**Kick-off: 50 cm gas cooker**

Landlords and first-time buyers with small kitchens need a freestanding gas cooker with four hob burners over a gas oven. It's a cheap product, and we plan 40,000 a year.

**Space**
- It stands in a 510 mm gap between kitchen units, and its pans must sit level with an 850 mm worktop on uneven floors.
- Depth is 600 mm at most, handle and gas connection included.
- Two people carry it upstairs: 40 kg at most.

**Cooking**
- The strongest hob burner gives at least 2.3 kW, the weakest 0.8 kW at most. Lighting by match is acceptable.
- The oven holds at least 40 litres, has at least four shelf heights, reaches 220 °C and is lit inside from 230 V mains.
- A shelf pulled forward must stop before it can fall.

**Safety and use**
- Gas to any burner shuts off by itself if the flame dies.
- Half a litre boiled over must not run down through the burner openings.
- Cooks rest dishes on the open oven door: 150 N on its middle, without the cooker tipping. A shelf carries 80 N and a pan on the hob weighs up to 100 N.
- The door needs no more than 20 N at the handle, stays shut by itself and opens to within 5 degrees of level.

**Installation**
- Natural gas at 20 mbar comes by a hose that takes a G1/2 male thread with a flat washer.
- A fitter must be able to change any jet for bottled gas without moving the cooker.
- It must pass EN 30-1-1.

We are a sheet-metal and enamelling works. Money for large press tools is tight, and final assembly is by hand with ordinary screwdrivers and spanners.

## Design

**What the brief turns into**

The hardest load is the dish on the door. At the middle of the inner pane, 201 mm from the pivot, 150 N gives 30 Nm. The door's own weight adds about 5.7 kg × 9.81 m/s² × 0.2 m = 11 Nm, so each hinge takes about 21 Nm. The other cases are 80 N on a drawn-out shelf and a 100 N pan on the hob.

**Fitting an oven into the gap**

1. *Stack.* The body is 500 mm wide. The oven sits low, with a 114 mm fascia over it and a hob with a 28 mm rim on top. Knobs on the hob would save the fascia, but a 60 mm strip of the 464 mm well would cut the burner pitch from 222 to about 190 mm, and two 200 mm pans would no longer stand side by side. The knobs go in front.

2. *Cavity.* Inside it is 364 × 342 × 410 mm. That makes 51 litres, or about 48 after the floor, runners and corners. It has 20 mm of wool over its roof, sides and back. With 40 mm, the wool would reach 222 mm from the centre plane and fill the place of the hinge receivers, which start at 203 mm.

3. *Runners.* Five shelf levels at 48 mm pitch are pressed into the cavity walls, with a sixth runner above to stop the top shelf tipping. Separate wire side racks would add two pieces per cooker. Each runner has a stop at both ends, so one cavity half serves left and right. The rack stops after 248 mm and the tray after 245.5 mm; lifted about 5 mm, they come out.

**Fire under the floor**

4. *Oven burner.* A 19 mm stainless tube lies in a box under a removable floor. It has 52 ports of 2.5 mm and 14 cross-lighting holes of 1.5 mm, 280 mm² in all: 1,800 W / 280 = 6.4 W/mm². The cross-lighting holes carry the flame from one row to the other, so one thermocouple guards both. The front ring lies under a 14 mm lighting hole in the floor. Fumes leave by a 38 mm pipe and a duct to slots in the hob's rear rim.

5. *Jet access.* The oven's jet sits behind the box. The venturi's throat is 12 mm so that a slim 7 mm nut driver passes through it. The fitter removes the floor and burner, one screw each, and draws the jet out forwards. Hob jets are reached from above with cap and crown lifted off.

**The hob as a basin**

6. *Spill.* The hob is one drawn sheet with a sunken well. Each burner stands on a 5 mm boss, and the well around the bosses holds 156,000 mm² × 5 mm, about 0.75 litre after the blends. The four fixing screws pass through the well's floor and rely on PTFE washers.

7. *Burners.* Crowns measure 100, 75, 75 and 55 mm. The 1.15 mm jet gives 1.04 mm² × 73 m/s × 0.9 × 38 MJ/m³ = 2.6 kW. Output follows bore squared: 2.0 kW at 1.01 mm, 0.66 kW at 0.58 mm and 1.8 kW at 0.97 mm for the oven. Each crown size has its teeth at other angles and seats on its own cup only.

8. *Taps.* Five bought taps with flame failure devices stand on one rail. Knobs are 50 mm across at 68 mm pitch, which leaves 18 mm for fingers.

**A door that is also a shelf**

9. *Drop-down door.* A side-hung door can't hold a dish, so the door drops, to 88 degrees. Without springs the handle, 385 mm from the pivot, would need 11.2 / 0.385 = 29 N, over the limit. Two springs of 3.2 mm wire pull 309 N each when open, at 12.9 mm: 8.0 Nm together. That leaves 3.2 Nm, or 8 N at the handle. Shut, they still give 3.2 Nm and press the door on its seal, squeezed from 8 to 6.5 mm.

10. *Into the frame.* Each hinge hooks into a tall receiver behind the front frame. Its two screws are only 105 mm apart, so a bead at its top bears on the frame 376 mm above the lower screw. The force there is 21 / 0.376 = 56 N instead of 200 N.

**Keeping it on its feet**

11. *Tipping.* The front feet stand 28 mm behind the lower cover's face, and the cover is screwed to the front of their plinth. With the feet 39 mm further back, behind a flange of the cover, the free-standing cooker would tip at little more than 150 N on the middle of the door. Here the load is 216 mm ahead of the feet instead of 255 mm, and the estimate is (150 N × 0.255 m + 338 N × 0.039 m) / 0.216 m = 238 N, but only about 120 N on the door's outer edge. Ballast of 5 kg at the back would add some 110 N but use nearly all the mass allowance. A 0.2 kg bracket screwed to the wall holds the rear down instead. Its tongue enters a slot in the rear panel with 3 mm of play. A slot tall enough for every setting of the feet would let the rear rise 17 + 3 = 20 mm, so the fitter levels the cooker first, then screws the bracket to the wall with its tongue at the slot's height.

12. *Gas inlet.* The G1/2 nipple points down behind the rear panel, so the hose hangs straight. It and its bracket stand out 42 mm, and the wall bracket's toe keeps 55 mm free. A pocket in the rear panel would save this depth, but needs a deep-formed or boxed panel. The panel is still a shallow pressing, and the depth is missed. Before release the gas inlet must go at least 635 − 600 = 35 mm further in. As only 600 − 593 = 7 mm then stays free behind the panel, the hose, mains cord and fuse need pockets too, cool enough for the hose, and the wall bracket must be shortened and stand clear of them. The model still lacks all these changes.

**How the pieces are made**

- Side panels, rails, rear and base: stamped from 0.61 to 1.21 mm sheet, with low ribs in the large panels. One side panel serves both sides. The door pillars are a left and right pair, but small.
- Hob, fascia, frame, cavity, floor, tray and burner caps: drawn, with most holes pierced afterwards, and enamelled, so they need generous radii and no undercuts.
- Cavity, frame, burner box and flue pipe: welded before enamelling. The frame and the cavity's back have 12 mm collars that lap into the wrap.
- Hinge pieces: stamped S355 (latches S235), zinc plated and riveted.
- Cups, crowns, jet holder and venturi: die cast aluminium, with draft. Threads are cut afterwards.
- Manifold, stubs, nipple and inlet bracket: brazed, then plated.
- Delivery tubes: cut and bent aluminium. The oven burner is sawn and drilled stainless tube.
- Door pillars, door cap and flue duct: stamped, folded and enamelled.
- Hinge springs: coiled, with a hook at each end.
- Rack and pan supports: bent wire, cold drawn for the rack, resistance welded.
- Knobs and handle posts: moulded in glass-filled plastic. The handle bar is extruded.
- Bought: taps, jets, thermocouples, tube fittings, panes, seal, wool, feet, lamp, switch, fuse, terminals and screws.

**Order of assembly**

1. Weld and enamel the cavity with its frame.
2. Fit receivers, lamp, sensors, heat shield, venturi and wool.
3. Add top rails, stays, sides, base, plinths and feet.
4. Fit the tap rail. Slide in the manifold with taps and oven tube from behind, then add hob tubes, cups and oven burner. Leak test.
5. Fit the rear panel with its flue duct, then the mains hatch.
6. Add fascia, knobs, hob top, lower cover, oven floor and seal.
7. Build the door aside, hang it and flip up its latches.
8. Add shelves, crowns, caps and pan supports. Pack the wall bracket loose.

**Check against the brief**

- 510 mm gap: met, 500 mm.
- 850 mm worktop: met; the feet set the pan height from 842 to 859 mm.
- 600 mm depth: **missed**. It is 593 mm from handle to rear panel but 635 mm with the gas inlet, and the handle stands 648 mm from the wall.
- 40 kg: 34.5 kg specified, to be weighed.
- Burner outputs: 2.6 and 0.66 kW by calculation, to be tested.
- Oven: volume met at 48 litres, heights met with five. The thermostat reaches 250 °C; the oven itself is to be tested.
- Lamp: met, 15 W at 230 V.
- Shelf stops: they catch after 248 and 245.5 mm, but they slope, so a strong enough pull can ride over them. The pull they hold isn't shown: it must be worked out, for an empty shelf too, and the rack's kinks and the tray's catches, which slope less than the stops, made steeper along with them if it is too low. A hard jerk is to be tested.
- Flame failure: a device on all five taps, to be tested.
- Half-litre spill: met by calculation, 0.75 litre.
- 150 N on the door: each top rail is estimated at 123 MPa, and the edge of the hinge link's rivet hole at 390 MPa, over its steel's 355 MPa. The link's narrowest section carries 21 Nm / 12.9 mm = 1,630 N on 12.7 mm², a mean of 128 MPa, so only the edge beds in; what daily loading does there must be worked out before release. To be tested. Free-standing, the cooker is estimated to tip at 238 N there and at about 120 N on the door's outer edge. Any further margin depends on the fitter mounting the wall bracket at the slot's height; the rear can then rise 3 mm before the tongue catches.
- 80 N on a shelf: estimated at 320 MPa with the rack drawn right out, close to the 355 MPa of its steel. The wire is bought cold drawn, which raises this limit except at the welds, but the oven's heat lowers it. The limit at 250 °C is still to be worked out, and thicker wire chosen if it falls short. To be tested, as is the tray.
- 100 N pan: 113 MPa with four fingers sharing, 227 MPa if only two carry it at their tips, against 235 MPa cold. Over a flame the steel yields sooner, so two fingers may bend: the heat at their feet and the limit there must be settled before release, with thicker wire or a heat-resisting steel if needed. To be tested.
- Door: about 10 N with friction, 88 degrees, stays shut; by calculation. It has no brake, so it drops the last part if let go.
- G1/2 connection: met.
- Jet change in place: met.
- EN 30-1-1: to be tested, above all the oven burner's air supply and flame stability.
- Cheap product, press tools: not costed; hob, frame and cavity need large dies, whose cost per cooker at 40,000 a year must be known before release.
- Hand tools: met for final assembly; the hinges are riveted beforehand.

design.py (build123d, millimetres) builds the pieces and their assembly, and ends with product, the parts list, where each made piece names the folder of its shop programs. Its other words: bodies: what moves as one, the first standing still; joins: how the copies of a body hold; joints: a tree, each at 0 in the pose drawn; after: joints that move first; holds_by: the pair that keeps a setting, or hand, or load; lifts_off: kept on by its weight, or free to be pulled out; stops: copies that meet at the end of a range; loops: pins that close a linkage; springs: their two ends; cables: drawn only; order: each copy with the way it comes from, and how far; show: about six seconds of the product at work; along: threaded on before the wire is fixed; beside: lies by the product; bends: pressed aside as the other moves; carries: the load of its use; yearly: how many are made in a year; spec: the ratings, loads, sizes and flows of such a product. Part 1 of 3:

FILE: design.py
"""Freestanding 50 cm gas cooker: four hob burners over a gas oven with a drop-down door."""

from math import asin, atan2, cos, degrees, radians, sin, tan

from build123d import *


X, Y, Z = Vector(1, 0, 0), Vector(0, 1, 0), Vector(0, 0, 1)
LOW, HIGH = (Align.CENTER, Align.CENTER, Align.MIN), (Align.CENTER, Align.CENTER, Align.MAX)
BOTH = (-1, 1)

# Sheet gauges, and holes for 4.2 tapping screws, M6 probes, 5 mm rivets and the bushes on them
THIN, PANEL, ENAMELLED, MEDIUM, STOUT, HEAVY, LINK_T, ARM_T = 0.61, 0.76, 0.76, 0.91, 1.21, 1.52, 1.9, 3.04
PILOT, PILOT_COLLAR, CLEAR, PROBE_HOLE, RIVET_D, RIVET_HOLE = 3.3, 0.9, 4.8, 6.4, 5, 5.2
RIVET_HEAD, BUSH_D, BUSH_HOLE = 0.87, 8, 8.3

# Body; y = 0 is the face that the door seal lies on
WIDTH, BASE_Z, TOP_Z, FRONT_Y, SIDE_Y = 500, 34, 801, -37, -28
REAR_Y, WALL_GAP = 514, 60
SIDE_H, MID_Z = TOP_Z - BASE_Z, (TOP_Z + BASE_Z) / 2
RETURN_X, RETURN_Y = 236, -2
SIDE_FLANGE, REAR_FLANGE, FLANGE_SCREW_X = 52, 20, 206
SIDE_RIB, REAR_RIB, RIB_H = (190, 50), (170, 30), 2
SIDE_RIBS = [((REAR_Y + SIDE_Y) / 2 + i * 140, k * 225) for i in (-1, 0, 1) for k in (-1, 0, 1)]
REAR_RIBS = [(s * 105, t * 60) for s in BOTH for t in BOTH]
PLINTH_Y, PLINTH_W, PLINTH_H, FOOT_X, KICK_H = (-9, 460), 30, 14, 232, 13
KICK_Y = PLINTH_Y[0] - PLINTH_W / 2  # front of the plinth, the base and the sides' flanges
BASE_Y, BASE_RIB, BASE_RIBS = (KICK_Y, 512), (170, 30), [(x, y) for x in (-150, -50, 50, 150) for y in (-55, 140)]
FASCIA_Z, FASCIA_H, FASCIA_LIP_Y = 743, 114, -12
KNOB_PITCH, INDEX_R, BUTTON_X = 68, 33, -220
KNOB_X = [(k - 1.5) * KNOB_PITCH for k in range(5)]
RAIL_Y, RAIL_TOP = -31, 797
RAIL_BOTTOM = FASCIA_Z - FASCIA_H / 2 + THIN
HOB_H = 28
WELL_Y, WELL_SIZE, BOSS_H, WASHER_T = 215, (464, 460), 5, 0.8
WELL_Z = TOP_Z + ENAMELLED
FLUE_Z, FLUE_D, DUCT_Y, DUCT_W, DUCT_FLANGE, DUCT_Z = 605, 38.1, 466, 120, 18, (560, 820)
DUCT_RISE = 7  # takes the duct up under the hob's vent slots
STRAP_W, STRAP_TAB, STRAP_WEB = 24, 22, -12
TONGUE_X, TONGUE_Z, TONGUE_IN, WALL_PLATE, TONGUE_PLAY = 190, 70, 30, (36, 105), 3  # anti-tip bracket

# Oven
FRAME_Z, FRAME_H, FRAME_RIM, FRAME_STEP, FRAME_TOP = 456, 436, 18, 1.5, 685
FRAME_BACK = FRAME_STEP + ENAMELLED
MOUTH_Z, MOUTH, MOUTH_R, COLLAR = 462, (362, 340), 30, 12
WRAP, WRAP_R = [size + 2 * ENAMELLED for size in MOUTH], MOUTH_R + ENAMELLED
OVEN_Y, WRAP_L = 213, 418
BACK_Y, SILL_Z = OVEN_Y + WRAP_L / 2 - COLLAR, MOUTH_Z - WRAP[1] / 2
LEVEL_Z, LEVEL_PITCH, LEVELS = 358, 48, 5
RUNNER_L, RUNNER_W, RUNNER_Z, RUNNER_DEPTH, RUNNER_SLOPE = 378, 34, (324, 593), 8, 35
STOP_L, STOP_H, STOP_SLOPE, CATCH_Y, KINK_SLOPE = 34, 5, 50, 104, 40  # a shelf's catch meets the stop on its runner
RACK_OUT, TRAY_OUT = 248, 245.5  # how far they slide until then
BOX, BOX_R, BOX_DEPTH, BOX_FLANGE, SEAM_HOLE = (266, 340), 30, 45, (298, 384), 6
BOX_FLOOR_Z, BOX_REAR_Y = SILL_Z - ENAMELLED - BOX_DEPTH, OVEN_Y + BOX[1] / 2
HEAT_SHIELD_Z, HEAT_SHIELD_L, HEAT_SHIELD_H, HEAT_SHIELD_LIP = 210, 390, 66, 8
FLOOR, FLOOR_H, FLOOR_SLOPE, FLOOR_SLOT_X, CLIP_RECESS = (270, 344), 13, 25, 110, (38, 3)
SHELF_W, SHELF_L, SHELF_Y = 360, 386, 211
RACK_WIRE, RACK_R, RACK_BAR, RACK_BAR_L, RACK_BARS, RACK_PITCH = 5, 10, 3, SHELF_L - 1, 13, 24
SET_DOWN = 0.04  # crossed wires sink into each other as they are welded, and further than drawn
TRAY_PAN, TRAY_DEPTH, TRAY_EDGE_R = (300, 326), 24, 3
SEAL_W, SEAL_H, SEAL_WALL, SEAL_OFFSET = 11, 8, 0.6, 7.5
LAMP_X, LAMP_Z, LAMP_HOLE = 150, 601, 35.5
WOOL, FLUE_WALL, FLUE_L = 20, 1, DUCT_Y - BACK_Y + 8

# Door, drawn shut about its pivot: y runs toward the oven and z up the door
PIVOT_Y, PIVOT_Z, OPEN, HINGE_X = -24, 256, 88, 211
GLASS, PANE_W, PANE_Z = 4, 496, (6, 427)
DOOR_OUT, DOOR_IN, LEDGE_Y = -9, 18, 13.5
PILLAR_X, PILLAR_Z, CAP_TOP, CAP_H, DOOR_VENT = (196, 227), (-10, 412), 414, 18, 3
POST_X, POST_Z, POST_H, POST_BASE, POST_INNER, POST_CORE = 199, 385, 41, (18, 32), 8, 24
BAR, BAR_WALL, BAR_OFF, BAR_L = (11, 24), 1.2, 32, 403
CHANNEL_IN, CHANNEL_L, WEB_START, LINK_GAP = 20, 364, 38, 80
CRANK, CRANK_ANGLE, GUIDE, SPRING_PIN = 18, 42, (3.5, 128), (4, 352)
LINK_W, LINK_EYE, LINK_RIVET, LINK_X, LINK_GRIP, LINK_TONGUE = 8.5, 15, 6, 1.7, 5.3, 16
LINK_BLEND, LINK_END = 30, 3  # radius of the link's necks, and how much wider its slot's ends are than its sides
HOOK_SET = 2.5  # the link's tongue is set toward the channel's web, so that the spring swings clear of the pillar
SPRING_D, SPRING_WIRE, SPRING_COILS, SPRING_FREE = 18, 3.2, 44.25, 172
RECEIVER_Z, SLOT_Z = (251, 356), (13, 47)
RECEIVER_IN, RECEIVER_TOP, RECEIVER_LEG, TAIL_PIN = 13, 640, 20, (62, 35)
BEAD, BEAD_Z = (12, 3), RECEIVER_TOP - 13  # on the receiver's web
CHANNEL_W, RECEIVER_W = CHANNEL_IN + 2 * HEAVY, RECEIVER_IN + 2 * HEAVY
RECEIVER_WEB, LATCH_PIN, LATCH_RIVET, LATCH_HOLE, LATCH_NOSE = FRAME_BACK - PIVOT_Y, (19.5, 29), 3, 3.2, 8
LATCH_FLIP, LATCH_LOCK, LATCH_HEEL, LATCH_GRIP = 65, 27, 5, ARM_T + HEAVY + 0.6  # flipped so far, it holds the hinge so far open

# Gas
TUBE_D = 6.35
TUBE_HOLE, TUBE_WALL, TUBE_R, TUBE_IN, TUBE_BEND, TUBE_RUN = 6.5, 0.8, 16, 7, 781, 783
NUT_THREAD, TAP_LIFT = 6, 5.5
TAP_L, TAP_PIPE, TAP_HOLES, TAP_BACK, TAP_PUSH, TAP_TURN = 50, 17, 33, 62, 3, 160  # as the taps are sold
SPINDLE_D, SPINDLE_FLAT, SPINDLE_OUT = 8, 6.5, 22
TAP_Y = RAIL_Y + MEDIUM
PIPE_Y = TAP_Y + TAP_PIPE
PIPE_D, PIPE_WALL, PIPE_R, PIPE_X, PIPE_Z, PIPE_START = 15.875, 1.5, 25.4, 215, 698, -126
STUB_L = 22
INLET_X, INLET_OUT, INLET_TOP, INLET_Z = 185, 24, 770, 705  # the inlet points down, between the cooker and the wall
INLET_LEDGE, INLET_PLATE, INLET_WINDOW = (40, 43), (84, 35), (44, 98)
G_HALF, G_HALF_PITCH, G_HALF_CORE, G_HALF_L, G_HALF_CHAMFER = 20.955, 1.814, 18.2, 20, 1.3  # G1/2 male to ISO 228
NIPPLE_AF, NIPPLE_HEX, NIPPLE_BORE, NIPPLE_SOCKET, NIPPLE_SEAT, NIPPLE_RELIEF = 23.812, 16, 12, 16, 10, 3
BURNER_X, BURNER_Y = 111, (105, 325)
LARGE, MIDDLE, SMALL = 100, 75, 55  # crowns
KEY_ANGLE, NOTCH_DEPTH = {LARGE: 110, MIDDLE: 120, SMALL: 130}, {LARGE: 5, MIDDLE: 5, SMALL: 2.5}
CAP_BRIM, CAP_BEAD = 2.5, 2
CUP_NECK, CUP_DEPTH, CUP_EAR, CUP_INLET, CUP_JET_WAY, EAR_H = 4.3, 21, 25, (21, -30), 11, 7.5
CROWN_Z, CROWN_H, CROWN_SEAT, THROAT, THROAT_SHARE = 8.3, 9.5, 1.8, 17, 0.1
PORT_THREAD, PORT_SEAT, JET_CORE, JET_DEPTH = 9, 16, 5.3, 7
OLIVE_D, OLIVE_DEPTH, OLIVE_ANGLE = 8, 11, 20  # the cone in a port
FLAME_Z, FLAME_D, FLAME_Y, FLAME_PORTS, FLAME_PITCH = 264, 19.05, (85, 355), 26, 8
FLAME_WALL, FLAME_PORT, FIRST_PORT, CROSS_PORT, CROSS_PORTS = 1, 2.5, 10, 1.5, 7
OVEN_PROBE_X = 15  # the oven's thermocouple stands in the bypass flame
VENTURI_THROAT, VENTURI_L, VENTURI_SPIGOT, VENTURI_POST, VENTURI_FLANGE = 12, 42, 14, 22, 4  # a 7 mm nut driver or deep socket reaches the jet through the throat
AIR_COLLAR, AIR_BORE, AIR_WINDOW = 21.4, 17.1, (9, 12)  # the venturi's collar round the jet, and the two windows in it
HOLDER_EAR, HOLDER_HOLE, HOLDER_OUT, HOLDER_STEM = 17, 4.5, 12, 20
GRID, GRID_WIRE, GRID_R = (212, 430), 6.35, 32
FINGER_Y, FINGER_L, FINGER_R, FINGER_KNEE, FINGER_RAMP, PAN_H = 12, 114, 11, 22, 56, 40
KNOB_D, KNOB_H, KNOB_GAP, GRIP_D, FLUTES = 50, 28, 4, 40, 60
HUB_D, HUB_SLIT = 11.8, 9
CORD_X, CORD_Z, CORD_D = -150, 95, 6.8
STRIP_Z, STRIP_PITCH, STRIP_AXIS, STRIP_EAR, STRIP_FOOT = 160, 10, 5, 22, 2.5
HATCH_X, HATCH_Z, HATCH_WINDOW, HATCH_LAP = -160, 155, (90, 154), (7, 15)
HARNESS_X, HARNESS_Z, CLIP_AXIS = 212, 215, 7.5


def at(x, y, z, way):
    return Location(Plane((x, y, z), z_dir=way))


def upright(x, y, z):
    """A place whose z points at the cook, with y up."""
    return Location((x, y, z), (90, 0, 0))


def point(place, x=0, y=0, z=0):
    return (place * Pos(x, y, z)).position


def on_runner(level, radius):
    """Height of the middle of a shelf's round edge where it lies on the sloping flank of a runner's stop."""
    slope, inset = radians(RUNNER_SLOPE), (WRAP[0] - SHELF_W) / 2 + radius
    return LEVEL_Z + (level - 1) * LEVEL_PITCH + STOP_H - inset * tan(slope) + radius / cos(slope) + 0.02


def first_corner(x, toward):
    """A delivery tube stays straight up to TUBE_BEND, so that its nut can be backed right off the tap."""
    start = Vector(x, PIPE_Y, TUBE_BEND)
    return start + Z * TUBE_R * tan(radians(Z.get_angle(Vector(toward) - start - Z * TUBE_R)) / 2)


def crank_pin(angle):
    """The link's pin on the fixed arm, as the door sees it when open by this angle."""
    return Vector(0, CRANK * sin(radians(CRANK_ANGLE + angle)), CRANK * cos(radians(CRANK_ANGLE + angle)))


# Places of the panels
SIDES = [Location(Plane((s * WIDTH / 2, 0, MID_Z), x_dir=Y, z_dir=X * -s)) for s in BOTH]
BASE, PLINTHS = Pos(0, sum(BASE_Y) / 2, BASE_Z - THIN), [Pos(0, y, BASE_Z - THIN) for y in PLINTH_Y]
FOOT_NUTS = [place * at(s * FOOT_X, 0, -STOUT, -Z) for place in PLINTHS for s in BOTH]
REAR, COVER, FASCIA = upright(0, REAR_Y + MEDIUM, MID_Z), Pos(0, FRONT_Y, BASE_Z - PANEL), upright(0, FRONT_Y, FASCIA_Z)
RAIL, HOB, DUCT = Pos(0, RAIL_Y, FASCIA_Z), Pos(0, WELL_Y, TOP_Z), Pos(0, DUCT_Y, FLUE_Z)
FRAME, BACK = upright(0, 0, FRAME_Z), upright(0, BACK_Y, MOUTH_Z)
HALVES = [Location(Plane((s * WRAP[0] / 2, OVEN_Y, MOUTH_Z), x_dir=Y * s, z_dir=X * s)) for s in BOTH]
BURNER_BOX, OVEN_FLOOR = Location((0, OVEN_Y, SILL_Z - ENAMELLED), (180, 0, 0)), Pos(0, OVEN_Y, SILL_Z)
HEAT_SHIELD, HATCH = Pos(0, OVEN_Y, HEAT_SHIELD_Z), upright(HATCH_X, REAR_Y + 2 * MEDIUM, HATCH_Z)
TOP_RAILS = [Location((s * 220, FRAME_BACK, 655), (0, 90 - 90 * s, 0)) for s in BOTH]
STAYS = [Location((s * 90, BOX_REAR_Y + STOUT, FLAME_Z), (0, 90 - 90 * s, 0)) for s in BOTH]
SHIELD, BRACKET = upright(0, REAR_Y, sum(DUCT_Z) / 2), Pos(TONGUE_X, REAR_Y + MEDIUM + WALL_GAP, 0)
RACK = Pos(0, SHELF_Y, on_runner(5, RACK_WIRE / 2))
TRAY = Location((0, SHELF_Y, on_runner(3, TRAY_EDGE_R) - TRAY_EDGE_R), (180, 0, 0))
LAMP, BULB = upright(LAMP_X, BACK_Y, LAMP_Z), upright(-100, BACK_Y + ENAMELLED, 618)

# Places on the door
PIVOT = Pos(0, PIVOT_Y, PIVOT_Z)
DOOR = PIVOT * Rot(OPEN, 0, 0)
ARMS, CHANNELS = [PIVOT * Pos(s * HINGE_X, 0, 0) for s in BOTH], [DOOR * Pos(s * HINGE_X, 0, 0) for s in BOTH]
LATCHES = [place * Pos(-ARM_T / 2 - HEAVY, *LATCH_PIN) for place in ARMS]
POSTS = [DOOR * upright(s * POST_X, DOOR_OUT - GLASS, POST_Z) * Rot(0, 0, 90 - 90 * s) for s in BOTH]
REACH_SHUT, REACH_OPEN = [Vector(0, *GUIDE) - crank_pin(angle) for angle in (0, OPEN)]
LINKS = [place * Location(Plane(crank_pin(OPEN) + X * LINK_X, x_dir=REACH_OPEN, z_dir=X)) for place in CHANNELS]
HOOK = crank_pin(OPEN) + REACH_OPEN.normalized() * (REACH_OPEN.length + LINK_TONGUE) + REACH_OPEN.normalized().cross(X) * HOOK_SET
SPRING_RUN = Vector(0, *SPRING_PIN) - HOOK
SPRING_L = SPRING_RUN.length + (BUSH_D + SPRING_WIRE) / 2 + 0.1
SPRINGS = [place * Location(Plane(HOOK, x_dir=X, z_dir=SPRING_RUN)) for place in CHANNELS]

# Places of the gas parts. Taps: oven, front left, rear left, rear right, front right
TAPS = [upright(x, TAP_Y, FASCIA_Z) * Rot(0, 0, 90) for x in KNOB_X]
KNOBS = [upright(x, FRONT_Y - KNOB_GAP, FASCIA_Z) for x in KNOB_X]
BURNERS = [(-BURNER_X, BURNER_Y[0]), (-BURNER_X, BURNER_Y[1]), (BURNER_X, BURNER_Y[1]), (BURNER_X, BURNER_Y[0])]
CROWNS = [MIDDLE, MIDDLE, SMALL, LARGE]
DETOUR = (55, BURNER_Y[0])  # the rear right tube passes beside the front right cup
FED_FROM = [(KNOB_X[1], PIPE_Y), (KNOB_X[2], PIPE_Y), DETOUR, (KNOB_X[4], PIPE_Y)]
CUPS = [Location((x, y, TOP_Z + BOSS_H), degrees(atan2(v - y, u - x))) for (x, y), (u, v) in zip(BURNERS, FED_FROM)]
VENTURI = upright(0, BOX_REAR_Y + STOUT, FLAME_Z)
HOLDER = VENTURI * Pos(0, 0, -VENTURI_POST - EAR_H)
PORTS = [HOLDER * at(0, 0, -HOLDER_STEM, -Z), *[cup * at(CUP_INLET[0], 0, CUP_INLET[1], X) for cup in CUPS]]
JETS = [HOLDER * Pos(0, 0, HOLDER_OUT), *[cup * Pos(0, 0, -CUP_DEPTH) for cup in CUPS]]
LIGHTING_Y = FLAME_Y[0] + FIRST_PORT
PROBES = [Pos(OVEN_PROBE_X, LIGHTING_Y + FLAME_PITCH, BOX_FLOOR_Z - STOUT), *[cup * Pos(-d / 2 - 7, 0, 0) for cup, d in zip(CUPS, CROWNS)]]
OUTLETS = [Pos(x, PIPE_Y, FASCIA_Z + TAP_L / 2 - TUBE_IN) for x in KNOB_X]
STUBS = [Pos(x, PIPE_Y, FASCIA_Z - TAP_L / 2 + TUBE_IN - STUB_L) for x in KNOB_X]
MANIFOLD, NIPPLE = Pos(PIPE_START, PIPE_Y, PIPE_Z), Location((INLET_X, REAR_Y + INLET_OUT, INLET_Z), (180, 0, 0))
INLET = Pos(INLET_X, REAR_Y, INLET_Z + NIPPLE_HEX - 2 * LINK_T)
GRIDS = [Pos(s * BURNER_X, WELL_Y, WELL_Z + GRID_WIRE / 2) for s in BOTH]
FINGER_FEET = [[side / 2 - GRID_R * (1 - cos(radians(45))) for side in GRID], [GRID[0] / 2, FINGER_Y]]  # on a frame's corner and side, so that they cross square
FINGERS = [Location((x + s * u, WELL_Y + t * v, WELL_Z + GRID_WIRE), degrees(atan2(y - WELL_Y - t * v, -s * u))) for (x, y), t in zip(BURNERS, (-1, 1, 1, -1)) for s in BOTH for u, v in FINGER_FEET]
BUTTON, STRIP, EARTH = upright(BUTTON_X, FRONT_Y, FASCIA_Z), upright(CORD_X, REAR_Y + MEDIUM, STRIP_Z), upright(CORD_X + 55, REAR_Y, STRIP_Z)
GRIP, PLUG = at(CORD_X, HATCH.position.Y, CORD_Z, Y), Location((CORD_X + 150, REAR_Y + 25, 19.5), (0, -90, 0))
FUSE = Location((CORD_X - 35, HATCH.position.Y, HARNESS_Z), (-90, 0, 0))
# Wire clips, with x along the leads: up the left and forward to the switch, and under the oven and up the right to the lamp
RISERS = [[Location(Plane((s * HARNESS_X, REAR_Y, z), Z, -Y)) for z in (300, 420, 540)] for s in BOTH]
RAIL_CLIPS = [Location(Plane((point(TOP_RAILS[0], STRAP_WEB + STOUT) + Y * y), -Y, -X)) for y in (420, 240, 60)]
SWITCH_CLIPS, LAMP_CLIPS = RISERS[0] + RAIL_CLIPS, [Location(Plane((x, REAR_Y, HARNESS_Z), X, -Y)) for x in (-20, 130)] + RISERS[1]
BOND = Location((-180, -22.5, RAIL_BOTTOM + MEDIUM), 90)  # the fascia's own earth stud
LUG_T, NUT_H, LOCK_T = 0.75, 3.2, 0.9
LUGS = [*[EARTH * Location((0, 0, NUT_H + k * LUG_T), angle) for k, angle in enumerate((0, 180, -90))], BOND * Pos(0, 0, NUT_H)]  # supply, fascia, lamp; on the fascia

# Centre lines of pipe, tubes and wire frames, corner by corner
MANIFOLD_PATH = [Vector(p) - MANIFOLD.position for p in (MANIFOLD.position, (PIPE_X, PIPE_Y, PIPE_Z), point(NIPPLE, z=INLET_Z - INLET_TOP), point(NIPPLE, z=NIPPLE_SEAT - NIPPLE_HEX))]
DROP_X, DROP_Y = -175, 466  # the oven's tube passes left of the cups and down behind the insulation
VIAS = [[(DROP_X, 50, TUBE_RUN), (DROP_X, DROP_Y, TUBE_RUN), (0, DROP_Y, FLAME_Z)], *[[point(port, z=28)] for port in PORTS[1:]]]
VIAS[3].insert(0, (*DETOUR, TUBE_RUN))
TUBE_PATHS = [[Vector(p) - outlet.position for p in (outlet.position, first_corner(x, via[0]), *via, point(port, z=-PORT_SEAT))] for outlet, x, via, port in zip(OUTLETS, KNOB_X, VIAS, PORTS)]
FINGER_RISE = PAN_H - 1.5 * GRID_WIRE
FINGER_PATH = [Vector(0, 0, 0), Vector(0, 0, FINGER_KNEE), Vector(FINGER_RAMP, 0, FINGER_RISE), Vector(FINGER_L, 0, FINGER_RISE)]


def hoop(width, length, kink=()):
    """A rectangle of wire, butt welded in the middle of its rear side. kink: further (y, z) corners in each side, from the rear."""
    x, y = width / 2, length / 2
    right = [(0.05, y, 0), (x, y, 0), *[(x, *corner) for corner in kink], (x, -y, 0)]
    return [Vector(p) for p in right] + [Vector(-u, v, w) for u, v, w in reversed(right)]


KINK_H = STOP_H + RACK_R * (1 / cos(radians(KINK_SLOPE)) - 1)

KINK = [(CATCH_Y + k * KINK_H / tan(radians(KINK_SLOPE)), (abs(k) - 1) * KINK_H) for k in (1, 0, -1)]
RACK_PATH, GRID_PATH = hoop(SHELF_W - RACK_WIRE, SHELF_L - RACK_WIRE, KINK), hoop(*GRID)

# Screws: each place is the underside of a head
FRAME_SCREWS = [at(s * (RETURN_X - ENAMELLED), -9, 471 + k * 185, X * -s) for s in BOTH for k in (-1, 0, 1)]
CORNER_SCREWS = [place * at(0, -ENAMELLED, 0, -Y) for place in TOP_RAILS]
RECEIVER_SCREWS = [at(s * HINGE_X, FRAME_STEP, z, -Y) for s in BOTH for z in RECEIVER_Z]
RAIL_SCREWS = [at(s * (RETURN_X - MEDIUM), -10, FASCIA_Z + t * 28, X * -s) for s in BOTH for t in BOTH]

FASCIA_SCREWS = [at(s * 140, -23, RAIL_BOTTOM - THIN, -Z) for s in BOTH]
HOB_SCREWS = [at(s * FLANGE_SCREW_X, y, WELL_Z + WASHER_T, Z) for y in (30, 2 * WELL_Y - 30) for s in BOTH]
PLINTH_SCREWS = [place * at(s * FLANGE_SCREW_X, 0, -STOUT, -Z) for place in PLINTHS for s in BOTH]
COVER_TOP = FRAME_Z - FRAME_H / 2
COVER_SCREWS = [at(s * 150, -9, COVER_TOP + ENAMELLED, Z) for s in BOTH]
KICK_SCREWS = [at(s * 150, KICK_Y - PANEL, BASE_Z - 8, -Y) for s in BOTH]
STAY_SCREWS = [place * at(0, STOUT, 0, Y) for place in STAYS]
REAR_SCREWS = [at(s * (WIDTH - REAR_FLANGE) / 2, REAR_Y + MEDIUM, MID_Z + k * 330, Y) for s in BOTH for k in (-1, 0, 1)]
REAR_SCREWS += [place * at(2 * STRAP_WEB, REAR_Y + MEDIUM - place.position.Y, 0, Y) for place in TOP_RAILS + STAYS]
INLET_SCREWS = [INLET * at(s * (INLET_PLATE[0] / 2 - 10), MEDIUM, 20, Y) for s in BOTH]
HATCH_SCREWS = [HATCH * at(0, t * (HATCH_WINDOW[1] + HATCH_LAP[1]) / 2, 0, -Z) for t in BOTH]
SHIELD_SCREWS = [at(s * (BOX[0] / 2 + STOUT + THIN), OVEN_Y + t * 100, FLAME_Z, X * s) for s in BOTH for t in BOTH]
DUCT_SCREWS = [at(s * (DUCT_W / 2 + 10), REAR_Y + MEDIUM, sum(DUCT_Z) / 2, Y) for s in BOTH]
FLOOR_SCREW_Y = 182
FLOOR_SCREW = at(0, OVEN_Y - FLOOR_SCREW_Y, SILL_Z + ENAMELLED + THIN, Z)
BURNER_SCREW = at(0, FLAME_Y[0] - 11, BOX_FLOOR_Z + STOUT, Z)
HOLDER_SCREWS = [HOLDER * at(s * HOLDER_EAR, 0, 0, -Z) for s in BOTH]
TAP_SCREWS = [tap * Pos(s * TAP_HOLES / 2, 0, MEDIUM) for tap in TAPS for s in BOTH]
CUP_SCREWS = [cup * Pos(0, s * CUP_EAR, ENAMELLED) for cup in CUPS for s in BOTH]
STRIP_SCREWS = [STRIP * Pos(s * STRIP_EAR, 0, STRIP_FOOT) for s in BOTH]
HINGE_SCREWS = [place * at(0, DOOR_IN, GUIDE[1], Y) for place in CHANNELS]
CAP_SCREWS = [DOOR * at(s * (PILLAR_X[1] + ENAMELLED), 4, CAP_TOP - 10, X * s) for s in BOTH]
SEAL_PATH = [size / 2 + SEAL_OFFSET for size in MOUTH]
HOOK_X, HOOK_Z = [size / 2 - MOUTH_R - 5 for size in MOUTH]
SEAL_HOOKS = [upright(s * SEAL_PATH[0], 0, MOUTH_Z + k * HOOK_Z) for s in BOTH for k in (-1, 0, 1)]
SEAL_HOOKS += [upright(k * HOOK_X, 0, MOUTH_Z + SEAL_PATH[1]) for k in (-1, 0, 1)]
SPARE_X, SPARE_Z = [size - (MOUTH_R + SEAL_OFFSET) * (1 - cos(radians(45))) for size in SEAL_PATH]
SPARE_HOLES = [upright(s * SPARE_X, 0, MOUTH_Z - SPARE_Z) for s in BOTH]


def pierce(d, places, piece=Location()):
    """Holes at places in the product, through the piece that stands at `piece`."""
    with Locations(*[piece.inverse() * place for place in places]):
        Hole(d / 2, 3.5)


def collared_pilots(t, screws, piece=Location()):
    """Pilot holes in thin sheet, drawn into collars away from the screws' heads."""
    pierce(PILOT, screws, piece)
    rims = [rim.arc_center for rim in edges(Select.LAST).filter_by(GeomType.CIRCLE)]
    for head in [piece.inverse() * screw for screw in screws]:
        depths = [depth for rim in rims if (depth := (rim - head.position).length) < 3]
        if depths:
            add(head * at(0, 0, -max(depths), -Z) * tube(PILOT + t, t / 2, PILOT_COLLAR))


def fold(t, *corners, radius=None):
    """Section of a folded sheet that lies to the left of its corners."""
    corners = [Vector(corner) for corner in corners]
    with BuildSketch() as section:
        with BuildLine():
            end = corners[0]
            for a, b, c in zip(corners, corners[1:], corners[2:]):
                leg, onward = (b - a).normalized(), (c - b).normalized()
                setback = ((radius or t) + t * (leg.cross(onward).Z > 0)) * tan(radians(leg.get_angle(onward)) / 2)
                Line(end, b - leg * setback)
                end = TangentArc(b - leg * setback, b + onward * setback, tangent=leg) @ 1
            Line(end, corners[-1])
            offset(amount=t, side=Side.LEFT)
        make_face()
    return section.sketch


def pad(size, corner, height, slope):
    """A rounded rectangle that narrows as it rises."""
    with BuildPart() as block:
        with BuildSketch():
            RectangleRounded(*size, corner)
        extrude(amount=height, taper=slope)
    return block.part


def emboss(size, t, places):
    """Stiffening ribs with flanks at 45 degrees, in a sheet that lies on z = 0."""
    rib = pad([side + 2 * RIB_H for side in size], 10 + RIB_H, RIB_H, 45)
    with Locations(*places):
        add(Pos(0, 0, t) * rib)
        add(rib, mode=Mode.SUBTRACT)


def turned(*profile):
    """A solid of revolution about z from its (radius, z) corners."""
    with BuildPart() as solid:
        with BuildSketch(Plane.XZ):
            Polygon(*profile, align=None)
        revolve(axis=Axis.Z)
    return solid.part


def hexagon(across, low, high):
    with BuildPart() as prism:
        with BuildSketch(Plane.XY.offset(low)):
            RegularPolygon(across / 2, 6, major_radius=False)
        extrude(amount=high - low)
    return prism.part


def bent(path, d, radius, wall=None):
    """Wire or tube along the corners of a path."""
    with BuildPart() as stock:
        with BuildLine():
            FilletPolyline(*path, radius=radius)
        with BuildSketch(Plane(path[0], z_dir=path[1] - path[0])):
            Circle(d / 2)
            if wall:
                Circle(d / 2 - wall, mode=Mode.SUBTRACT)
        sweep()
    return stock.part


def tube(d, wall, length):
    with BuildPart() as stock:
        Cylinder(d / 2, length, align=LOW)
        Hole(d / 2 - wall)
    return stock.part


def level_edges(builder):
    """The edges of the last feature that run round it."""
    return builder.edges(Select.LAST).filter_by(Plane.XY)


def underside(builder):
    return builder.faces().sort_by(Axis.Z)[0]


# ---- Body


def make_side_panel():
    """Alike top and bottom, so that one panel serves both sides."""
    lip = WIDTH / 2 - RETURN_X
    with BuildPart() as panel:
        with BuildSketch(Plane.XZ):
            add(fold(PANEL, (RETURN_Y, lip), (SIDE_Y, lip), (SIDE_Y, 0), (REAR_Y, 0), (REAR_Y, REAR_FLANGE), radius=2))
        extrude(amount=SIDE_H / 2 - 3.5, both=True)
        with BuildSketch(Plane.YZ.offset(KICK_Y)):
            add(fold(PANEL, (-SIDE_H / 2, SIDE_FLANGE), (-SIDE_H / 2, 0), (SIDE_H / 2, 0), (SIDE_H / 2, SIDE_FLANGE), radius=2))
        extrude(amount=REAR_Y - 4 - KICK_Y)
        emboss(SIDE_RIB, PANEL, [Location(place, 90) for place in SIDE_RIBS])
        screws = FRAME_SCREWS + RAIL_SCREWS + HOB_SCREWS + PLINTH_SCREWS + REAR_SCREWS[:6]
        collared_pilots(PANEL, [place.inverse() * screw for place in SIDES for screw in screws])
        pierce(9, [place.inverse() * nut for place in SIDES for nut in FOOT_NUTS])  # the feet's studs pass here
    return panel.part


def make_plinth():
    with BuildPart() as plinth:
        with BuildSketch(Plane.YZ):
            add(fold(STOUT, (PLINTH_W / 2, -PLINTH_H), (PLINTH_W / 2, 0), (-PLINTH_W / 2, 0), (-PLINTH_W / 2, -PLINTH_H)))
        extrude(amount=WIDTH / 2 - 3, both=True)
        pierce(CLEAR, PLINTH_SCREWS, PLINTHS[0])
        pierce(PILOT, KICK_SCREWS, PLINTHS[0])  # the lower cover is screwed on here
        pierce(8.7, FOOT_NUTS, PLINTHS[0])  # M6 clinch nuts
    return plinth.part


def make_base_panel():
    """Clamped between the plinths and the sides."""
    length = BASE_Y[1] - BASE_Y[0]
    with BuildPart() as panel:
        with BuildSketch():
            RectangleRounded(WIDTH - 6, length, 3)
            with Locations((0, 65 - length / 2)), GridLocations(12, 1, 28, 1):
                SlotOverall(40, 5, rotation=90, mode=Mode.SUBTRACT)  # air for the oven's burner
        extrude(amount=THIN)
        emboss(BASE_RIB, THIN, [Location(place, 90) for place in BASE_RIBS])
        pierce(CLEAR, PLINTH_SCREWS, BASE)
        pierce(9, FOOT_NUTS, BASE)
    return panel.part


def make_rear_panel():
    with BuildPart() as panel:
        with BuildSketch():
            RectangleRounded(WIDTH - 4, SIDE_H - 4, 3)
            with Locations((70, 110 - MID_Z), (-80 - DUCT_W / 2, 740 - MID_Z)), GridLocations(12, 1, 8, 1):
                SlotOverall(40, 5, rotation=90, mode=Mode.SUBTRACT)  # cooling air
            with Locations((HATCH_X, HATCH_Z - MID_Z)):
                RectangleRounded(*HATCH_WINDOW, 5, mode=Mode.SUBTRACT)
            with Locations((INLET_X, INLET_Z - G_HALF_L - 3 + INLET_WINDOW[1] / 2 - MID_Z)):
                RectangleRounded(*INLET_WINDOW, 5, mode=Mode.SUBTRACT)
            with Locations((TONGUE_X, (TONGUE_Z + WALL_PLATE[1]) / 2 - MID_Z)):  # slides onto the anti-tip bracket, which is set to this height
                RectangleRounded(11, WALL_PLATE[1] - TONGUE_Z + 2 * TONGUE_PLAY, 2, mode=Mode.SUBTRACT)
        extrude(amount=MEDIUM)
        emboss(REAR_RIB, MEDIUM, REAR_RIBS)
        pierce(CLEAR, REAR_SCREWS + DUCT_SCREWS + INLET_SCREWS + RISERS[0] + LAMP_CLIPS + [EARTH], REAR)
        collared_pilots(MEDIUM, HATCH_SCREWS, REAR)
    return panel.part


def make_mains_hatch():
    """Carries the cord, the terminals and the fuse, and comes off with them."""
    with BuildPart() as hatch:
        with BuildSketch():
            RectangleRounded(*[side + 2 * lap for side, lap in zip(HATCH_WINDOW, HATCH_LAP)], 5)
            with Locations((CORD_X - HATCH_X, CORD_Z - HATCH_Z)):  # hole with two flats for the cord's bushing
                Circle(6, mode=Mode.SUBTRACT)
                with GridLocations(1, 12.8, 1, 2):
                    Rectangle(12, 2)
        extrude(amount=MEDIUM)
        pierce(CLEAR, HATCH_SCREWS, HATCH)
        pierce(2.3, STRIP_SCREWS, HATCH)
        pierce(12.5, [FUSE], HATCH)
    return hatch.part


def make_lower_cover():
    half, height, depth = WIDTH / 2 - 2, COVER_TOP - BASE_Z + PANEL, SIDE_Y - FRONT_Y
    kick = KICK_Y - PANEL - FRONT_Y  # the bottom edge turns down in front of the plinth
    with BuildPart() as cover:
        with BuildSketch(Plane.XY.offset(3)):
            add(fold(PANEL, (-half, depth), (-half, 0), (half, 0), (half, depth), radius=1.5))
        extrude(amount=height - 6)
        with BuildSketch(Plane.YZ):
            add(fold(PANEL, (RETURN_Y - FRONT_Y, height), (0, height), (0, 0), (kick, 0), (kick, -KICK_H), radius=1.5))
        extrude(amount=RETURN_X - 2, both=True)
        collared_pilots(PANEL, COVER_SCREWS, COVER)
        pierce(CLEAR, KICK_SCREWS, COVER)
    return cover.part


def drawn_fascia():
    with BuildPart() as shell:
        with BuildSketch():
            RectangleRounded(WIDTH, FASCIA_H, 7)
        extrude(amount=-30)
        fillet(shell.edges().group_by(Axis.Z)[-1], 4)
        with Locations(*[(x, INDEX_R) for x in KNOB_X]):
            Cone(1, 2.2, THIN, align=HIGH, mode=Mode.SUBTRACT)  # the marks that the knobs are read by
        offset(amount=-THIN, openings=underside(shell))
    return shell.part


def make_fascia():
    depth = SIDE_Y - FRONT_Y - 0.3
    with BuildPart() as fascia:
        add(drawn_fascia())
        Box(WIDTH, FASCIA_H, depth, align=HIGH, mode=Mode.INTERSECT)
        with Locations((0, (THIN - FASCIA_H) / 2, -depth)):
            Box(2 * RETURN_X - 4, THIN, FASCIA_LIP_Y - FRONT_Y - depth, align=HIGH)  # lip under the tap rail
        pierce(SPINDLE_D + 4, [upright(x, FRONT_Y, FASCIA_Z) for x in KNOB_X], FASCIA)
        pierce(16.5, [BUTTON], FASCIA)
        pierce(CLEAR, FASCIA_SCREWS + [BOND], FASCIA)
    return fascia.part


def make_tap_rail():
    low, high, depth = RAIL_BOTTOM - FASCIA_Z, RAIL_TOP - FASCIA_Z, RETURN_Y - RAIL_Y
    with BuildPart() as rail:
        with BuildSketch(Plane.XY.offset(low + 3)):
            add(fold(MEDIUM, (-RETURN_X, depth), (-RETURN_X, 0), (RETURN_X, 0), (RETURN_X, depth)))
        extrude(amount=high - low - 6)
        with BuildSketch(Plane.YZ):
            add(fold(MEDIUM, (9, high), (0, high), (0, low), (FASCIA_LIP_Y - RAIL_Y, low)))
        extrude(amount=RETURN_X - 3, both=True)
        with BuildSketch(Plane.XZ), Locations(*[(x, TAP_LIFT / 2) for x in KNOB_X]):
            SlotCenterToCenter(TAP_LIFT, SPINDLE_D + 4, rotation=90)  # a tap can be lifted off its stub alone
        extrude(amount=-MEDIUM, mode=Mode.SUBTRACT)
        pierce(22, [upright(BUTTON_X, RAIL_Y, FASCIA_Z)], RAIL)
        pierce(CLEAR, TAP_SCREWS + RAIL_SCREWS + [BOND], RAIL)
        collared_pilots(MEDIUM, FASCIA_SCREWS, RAIL)
    return rail.part


def drawn_hob():
    rear = REAR_Y + MEDIUM + 0.5
    with BuildPart() as shell:
        with BuildSketch(Plane.XY.offset(-6)):
            with Locations((0, (FRONT_Y + rear) / 2 - WELL_Y)):
                RectangleRounded(WIDTH, rear - FRONT_Y, 10)
        extrude(amount=HOB_H + 6)
        fillet(shell.edges().group_by(Axis.Z)[-1], 8)
        with Locations(at(0, 0, HOB_H, -Z)):
            add(pad(WELL_SIZE, 45, HOB_H - ENAMELLED, 15), mode=Mode.SUBTRACT)  # well
        fillet(level_edges(shell), 5)
        for (x, y), d in zip(BURNERS, CROWNS):
            with Locations((x, y - WELL_Y, ENAMELLED)):
                Cone(d / 2 + 23, d / 2 + 16, BOSS_H, align=LOW)  # keeps a burner's holes above 0.75 l of spill
            fillet(level_edges(shell), 4)
        offset(amount=-ENAMELLED, openings=underside(shell))
    return shell.part


def make_hob_top():
    with BuildPart() as hob:
        add(drawn_hob())
        split(bisect_by=Plane.XY)
        with BuildSketch(Plane.XY.offset(HOB_H)):
            with Locations((0, (DUCT_Y + REAR_Y) / 2 - 3 - WELL_Y)), GridLocations(12, 1, 9, 1):
                SlotOverall(30, 6, rotation=90)  # flue guard
        extrude(amount=-2, mode=Mode.SUBTRACT)
        pierce(40, CUPS, HOB)
        pierce(CLEAR, CUP_SCREWS + HOB_SCREWS, HOB)
        pierce(PROBE_HOLE, PROBES[1:], HOB)
    return hob.part


def make_strap(length, front_hole, clips=()):
    """Z-shaped tie along y."""
    web = STRAP_WEB
    with BuildPart() as strap:
        with BuildSketch():
            add(fold(STOUT, (web - STRAP_TAB, length - STOUT), (web, length - STOUT), (web, 0), (web + STRAP_TAB, 0)))
        extrude(amount=STRAP_W / 2, both=True)
        pierce(front_hole, [at(0, 0, 0, Y)])
        pierce(PILOT, [at(2 * web, length, 0, Y)])
        if clips:
            pierce(CLEAR, clips, TOP_RAILS[0])
    return strap.part


def make_top_rail():
    return make_strap(REAR_Y - FRAME_BACK, PILOT, RAIL_CLIPS)


def make_oven_stay():
    return make_strap(REAR_Y - BOX_REAR_Y - STOUT, CLEAR)


def make_anti_tip_bracket():
    """Supplied loose. The fitter levels the cooker, screws this to the bare wall with its tongue at the slot's height, and pushes the cooker back onto it.

    With the feet screwed right in, as drawn, it stands on the floor.

    Its toe stops the rear panel while the gas inlet is still clear of the wall.
    """
    (width, height), tip, toe = WALL_PLATE, WALL_GAP + TONGUE_IN, WALL_GAP - 5
    with BuildPart() as bracket:
        with BuildSketch():
            add(fold(LINK_T, (LINK_T / 2, -tip), (LINK_T / 2, 0), (-width, 0)))
        extrude(amount=height)
        with BuildSketch(Plane.YZ):
            Polygon((0, 0), (0, height), (10 - tip, height), (-tip, height - 6), (-tip, TONGUE_Z + 6), (10 - tip, TONGUE_Z), (-toe, TONGUE_Z), (-toe, 0), align=None)
        extrude(amount=width, both=True, mode=Mode.INTERSECT)
        pierce(5.5, [at(-22, 0, z, Y) for z in (25, height - 12)])  # for screws and plugs that suit the wall
    return bracket.part


def make_flue_duct():
    half, depth, (low, high) = DUCT_W / 2, REAR_Y - THIN - DUCT_Y - ENAMELLED, [z - FLUE_Z for z in DUCT_Z]
    with BuildPart() as duct:
        with BuildSketch(Plane.XY.offset(low + 3)):
            add(fold(ENAMELLED, (-half - DUCT_FLANGE, depth), (-half, depth), (-half, 0), (half, 0), (half, depth), (half + DUCT_FLANGE, depth)))
        extrude(amount=high - low - 3 + DUCT_RISE)
        with Locations((0, depth, high)):
            Box(2 * DUCT_W, 2 * DUCT_RISE, DUCT_RISE, align=LOW, mode=Mode.SUBTRACT)  # clears the hob's rounded edge
        with BuildSketch(Plane.YZ):
            add(fold(ENAMELLED, (0, low + 10), (0, low), (depth, low)))
        extrude(amount=half - 3, both=True)
        pierce(FLUE_D + 0.9, [at(0, 0, 0, Y)])
        collared_pilots(ENAMELLED, DUCT_SCREWS, DUCT)
    return duct.part


def make_flue_shield():
    """The duct's fourth wall, which keeps the fumes off the galvanised rear panel."""
    with BuildPart() as shield:
        with BuildSketch():
            RectangleRounded(DUCT_W + 2 * DUCT_FLANGE, DUCT_Z[1] - DUCT_Z[0], 3)
        extrude(amount=THIN)
        pierce(CLEAR, DUCT_SCREWS, SHIELD)
    return shield.part

# ---- Oven


def drawn_frame():
    x, top, bottom = 227, 664 - FRAME_Z, 247 - FRAME_Z
    right = [(200, bottom), (200, bottom + 13), (x, bottom + 13), (x, top - 18), (x - 16, top - 18), (x - 16, top)]
    with BuildPart() as shell:
        with Locations((0, 0, FRAME_RIM)):
            Box(WIDTH + 20, FRAME_H + 50, 45, align=HIGH)
        with BuildSketch(Plane.XY.offset(-FRAME_STEP)):
            RectangleRounded(2 * (RETURN_X - ENAMELLED), FRAME_H - 2 * ENAMELLED, 10)
        extrude(amount=FRAME_RIM + FRAME_STEP, mode=Mode.SUBTRACT)
        fillet(level_edges(shell), 3)
        with BuildSketch(Plane.XY.offset(-FRAME_STEP)) as field:  # raised field, stepped round the corner screws
            Polygon(*right, *[(-u, v) for u, v in reversed(right)], align=None)
            fillet(field.vertices(), 6)
        extrude(amount=FRAME_STEP)
        draft(shell.faces(Select.LAST).filter_by(Axis.Z, reverse=True), Plane.XY.offset(-FRAME_STEP), 55)
        fillet(level_edges(shell), 2)
        with GridLocations(2 * HINGE_X, 1, 2, 1), Locations((0, RECEIVER_Z[1] - FRAME_Z)):
            Cone(6, 8.2, FRAME_STEP, align=HIGH, mode=Mode.SUBTRACT)  # dimples for the receivers' screws
        fillet(level_edges(shell), 2)
        with BuildSketch():
            with Locations((0, MOUTH_Z - FRAME_Z)):
                RectangleRounded(*MOUTH, MOUTH_R)
        extrude(amount=-COLLAR - 5, mode=Mode.SUBTRACT)
        fillet(level_edges(shell), 3)
        offset(amount=-ENAMELLED, openings=underside(shell), kind=Kind.INTERSECTION)
    return shell.part

def make_front_frame():
    with BuildPart() as frame:
        add(drawn_frame())
        with Locations((0, -FRAME_H / 2, -COLLAR)):
            Box(2 * RETURN_X, FRAME_TOP - COVER_TOP, 50, align=(Align.CENTER, Align.MIN, Align.MIN), mode=Mode.INTERSECT)
        with BuildSketch():
            with GridLocations(2 * HINGE_X, 1, 2, 1), Locations((0, 289 - FRAME_Z)):
                RectangleRounded(14, 50, 3)  # hinge windows
        extrude(amount=2, both=True, mode=Mode.SUBTRACT)
        pierce(CLEAR, FRAME_SCREWS + CORNER_SCREWS + RECEIVER_SCREWS + COVER_SCREWS, FRAME)
        pierce(3, SEAL_HOOKS + SPARE_HOLES, FRAME)
    return frame.part


def runner(low, high):
    """A rib between two heights, with a stop on each end so that one half serves both sides."""
    x, ramp = RUNNER_L / 2, STOP_H / tan(radians(STOP_SLOPE))
    end = [(x, low), (x, high + STOP_H), (x - STOP_L, high + STOP_H), (x - STOP_L - ramp, high)]
    with BuildPart() as rib:
        with BuildSketch() as outline:
            Polygon(*end, *[(-u, v) for u, v in reversed(end)], align=None)
            for u, radius in ((x, 15), (x - STOP_L, 8.5), (x - STOP_L - ramp, 3.5)):
                fillet(outline.vertices().filter_by(lambda v: abs(abs(v.X) - u) < 0.01), radius)
        extrude(amount=RUNNER_DEPTH, taper=RUNNER_SLOPE)
    return rib.part


def drawn_cavity_half():
    tops = [LEVEL_Z + k * LEVEL_PITCH for k in range(LEVELS + 1)]  # the sixth runner stops the top shelf from tipping
    with BuildPart() as shell:
        Box(WRAP_L + 60, WRAP[1], WRAP[0] / 2 + 10, align=HIGH)
        fillet(shell.edges().filter_by(Axis.X).group_by(Axis.Z)[-1], WRAP_R)
        with Locations(Location((0, -MOUTH_Z, 0), (0, 180, 0))):
            add([runner(max(z - RUNNER_W, RUNNER_Z[0]), min(z, RUNNER_Z[1])) for z in tops], mode=Mode.SUBTRACT)
        fillet(level_edges(shell), 3)
        offset(amount=ENAMELLED, openings=underside(shell), kind=Kind.INTERSECTION)
    return shell.part


def make_cavity_half():
    """Half of the wrap; the two are butt welded along roof and bottom."""
    with BuildPart() as half:
        add(drawn_cavity_half())
        Box(WRAP_L, 2 * WRAP[1], WRAP[0] - 0.2, mode=Mode.INTERSECT)
        with BuildSketch(Plane.XZ.offset(WRAP[1] / 2)):
            with Locations((0, -WRAP[0] / 2)):
                RectangleRounded(BOX[1], BOX[0], BOX_R)  # opening over the burner box
        extrude(amount=2, both=True, mode=Mode.SUBTRACT)
        pierce(SEAM_HOLE, [FLOOR_SCREW], HALVES[0])
        pierce(SEAM_HOLE, [FLOOR_SCREW], HALVES[1])
    return half.part


def drawn_cavity_back():
    with BuildPart() as shell:
        with BuildSketch():
            RectangleRounded(*WRAP, WRAP_R)
        extrude(amount=-COLLAR - 5)
        fillet(shell.edges().group_by(Axis.Z)[-1], 4)
        with Locations(Location((0, -22, 0), (180, 0, 0))):
            add(pad((300, 230), 30, 3, 55), mode=Mode.SUBTRACT)  # stiffening field
        fillet(level_edges(shell), 4)
        offset(amount=-ENAMELLED, openings=underside(shell))
    return shell.part


def make_cavity_back():
    with BuildPart() as back:
        add(drawn_cavity_back())
        split(bisect_by=Plane.XY.offset(-COLLAR))
        pierce(LAMP_HOLE, [LAMP], BACK)
        pierce(PROBE_HOLE, [BULB], BACK)
        pierce(FLUE_D + 0.2, [upright(0, BACK_Y, FLUE_Z)], BACK)
    return back.part


def drawn_pan(t, outline, depth, slope, radius):
    """A pan, bottom up, whose flange lies on z = 0."""
    size = outline.bounding_box().size
    with BuildPart() as shell:
        Box(size.X + 80, size.Y + 80, 10, align=HIGH)
        extrude(outline, amount=depth, taper=slope)
        fillet(level_edges(shell), radius)
        offset(amount=t, openings=underside(shell), kind=Kind.INTERSECTION)
    return shell.part


def drawn_burner_box():
    with BuildSketch() as outline:
        RectangleRounded(*BOX, BOX_R)
    return drawn_pan(STOUT, outline.sketch, BOX_DEPTH, 0, 5)


def make_burner_box():
    with BuildPart() as box:
        add(drawn_burner_box())
        add(pad(BOX_FLANGE, 20, BOX_DEPTH + 1, 0), mode=Mode.INTERSECT)
        with Locations((0, 0, BOX_DEPTH)), GridLocations(110, 40, 2, 7):
            Hole(11, 2)  # combustion air
        pierce(PILOT, [FLOOR_SCREW, BURNER_SCREW, *STAY_SCREWS, *SHIELD_SCREWS], BURNER_BOX)
        pierce(PILOT, [VENTURI * Pos(s * HOLDER_EAR, 0) for s in BOTH], BURNER_BOX)
        pierce(20, [VENTURI], BURNER_BOX)
        pierce(PROBE_HOLE, PROBES[:1], BURNER_BOX)
    return box.part


def make_heat_shield():
    """A bright pan under the burner box. It turns back the heat and catches fat; the burner's air comes in at its ends."""
    x, y = BOX[0] / 2 + STOUT + THIN, HEAT_SHIELD_L / 2
    with BuildPart() as shield:
        with BuildSketch(Plane.XZ):
            add(fold(THIN, (-x, HEAT_SHIELD_H), (-x, 0), (x, 0), (x, HEAT_SHIELD_H)))
        extrude(amount=y - 2, both=True)
        with BuildSketch(Plane.YZ):
            add(fold(THIN, (-y, HEAT_SHIELD_LIP), (-y, 0), (y, 0), (y, HEAT_SHIELD_LIP)))
        extrude(amount=x - 2, both=True)
        pierce(CLEAR, SHIELD_SCREWS, HEAT_SHIELD)
    return shield.part


def drawn_oven_floor():
    with BuildSketch() as outline:
        RectangleRounded(*FLOOR, 28)
        with Locations((0, -FLOOR[1] / 2)):
            Trapezoid(CLIP_RECESS[0], CLIP_RECESS[1], 30, align=(Align.CENTER, Align.MIN), mode=Mode.SUBTRACT)  # the clip lies here
        for inside, radius in ((0, 12), (CLIP_RECESS[1], 5)):
            fillet(outline.vertices().filter_by(lambda v: abs(v.X) < CLIP_RECESS[0] and abs(v.Y + FLOOR[1] / 2 - inside) < 0.01), radius)
    return drawn_pan(ENAMELLED, outline.sketch, FLOOR_H, FLOOR_SLOPE, 4)


def make_oven_floor():
    with BuildPart() as floor:
        add(drawn_oven_floor())
        add(pad(BOX_FLANGE, 20, FLOOR_H + 1, 0), mode=Mode.INTERSECT)
        with BuildSketch(Plane.XY.offset(FLOOR_H)):
            with GridLocations(2 * FLOOR_SLOT_X, 22, 2, 10):
                SlotOverall(22, 8)  # hot gas rises here
            with Locations((0, LIGHTING_Y - OVEN_Y)):
                Circle(7)  # lighting port, straight above the burner's cross-lighting holes
        extrude(amount=2, both=True, mode=Mode.SUBTRACT)
        pierce(CLEAR, [FLOOR_SCREW], OVEN_FLOOR)
    return floor.part


def make_floor_clip():
    foot, run = 8.5 + CLIP_RECESS[1], FLOOR_H * tan(radians(FLOOR_SLOPE))
    with BuildPart() as clip:
        with BuildSketch(Plane.YZ):
            add(fold(THIN, (-7, 0), (foot, 0), (foot + run, FLOOR_H), (foot + run + 12, FLOOR_H)))
        extrude(amount=10, both=True)
        Hole(CLEAR / 2, 2)
        pierce(6, [at(0, foot + run / 2, FLOOR_H / 2, (0, -FLOOR_H, run))])
    return clip.part


def drawn_tray():
    """Bottom up, with its rim turned away from the runners."""
    with BuildPart() as shell:
        Box(SHELF_W + 60, SHELF_L + 60, 10, align=HIGH)
        with GridLocations(SHELF_W, 1, 2, 1), Locations((0, -CATCH_Y)):
            add(pad((36, 26), 10, STOP_H, 45))  # catches
        fillet(level_edges(shell), 4)
        with Locations((0, 0, -10)):
            add(pad((SHELF_W, SHELF_L), 20, 20, 0), mode=Mode.INTERSECT)
        fillet(shell.faces().sort_by(Axis.Y)[0].edges().sort_by(Axis.Z)[-1], TRAY_EDGE_R)
        add(pad(TRAY_PAN, 30, TRAY_DEPTH, 15))
        fillet(level_edges(shell), 6)
        offset(amount=-ENAMELLED, openings=underside(shell))
    return shell.part


def make_tray():
    with BuildPart() as tray:
        add(drawn_tray())
        split(bisect_by=Plane.XY.offset(-TRAY_EDGE_R - 1))
    return tray.part


def make_rack_frame():
    return bent(RACK_PATH, RACK_WIRE, RACK_R)


def make_rack_bar():
    with BuildPart() as bar:
        Cylinder(RACK_BAR / 2, RACK_BAR_L)
    return bar.part


def make_flue_pipe():
    return tube(FLUE_D, FLUE_WALL, FLUE_L)


# ---- Door and hinges


def make_right_pillar():
    inner, outer = PILLAR_X
    with BuildPart() as pillar:
        with BuildSketch(Plane.XY.offset(PILLAR_Z[0])):
            add(fold(ENAMELLED, (inner + 12, DOOR_OUT), (outer, DOOR_OUT), (outer, DOOR_IN), (inner, DOOR_IN), (inner, LEDGE_Y), (inner - 12, LEDGE_Y)))
        extrude(amount=PILLAR_Z[1] - PILLAR_Z[0])
        with BuildSketch(Plane.XZ.offset(-DOOR_IN)):
            with Locations((HINGE_X, 0)):
                RectangleRounded(17, 128, 3)  # the hinge's arm and link pass here
        extrude(amount=2, mode=Mode.SUBTRACT)
        pierce(CLEAR, HINGE_SCREWS, DOOR)
        collared_pilots(ENAMELLED, CAP_SCREWS, DOOR)
    return pillar.part


def make_left_pillar():
    return mirror(make_right_pillar(), Plane.YZ)


def make_door_cap():
    """Cooling air rises between the panes and leaves by a slit along the outer one."""
    x, y, low = PILLAR_X[1] + ENAMELLED, DOOR_IN + ENAMELLED, CAP_TOP - CAP_H
    with BuildPart() as cap:
        with BuildSketch(Plane.YZ):
            add(fold(ENAMELLED, (y, low), (y, CAP_TOP), (DOOR_OUT + DOOR_VENT, CAP_TOP)))
        extrude(amount=x - 2, both=True)
        with BuildSketch(Plane.XZ.offset(2 - y)):
            add(fold(ENAMELLED, (x, low), (x, CAP_TOP), (-x, CAP_TOP), (-x, low)))
        extrude(amount=y - 2 - DOOR_OUT - DOOR_VENT)
        pierce(CLEAR, CAP_SCREWS, DOOR)
    return cap.part


def make_handle_bar():
    with BuildPart() as bar:
        with BuildSketch():
            SlotOverall(BAR[1], BAR[0], rotation=90)
            offset(amount=-BAR_WALL, mode=Mode.SUBTRACT)
        extrude(amount=BAR_L / 2, both=True)
    return bar.part


def bar_socket(length):
    with BuildPart() as socket:
        with BuildSketch(Plane.YZ.offset(BAR_L / 2 - POST_X + 0.3)):
            with Locations((0, BAR_OFF)):
                SlotOverall(BAR[1] + 0.5, BAR[0] + 0.5)
        extrude(amount=-length, taper=-0.6)
    return socket.part
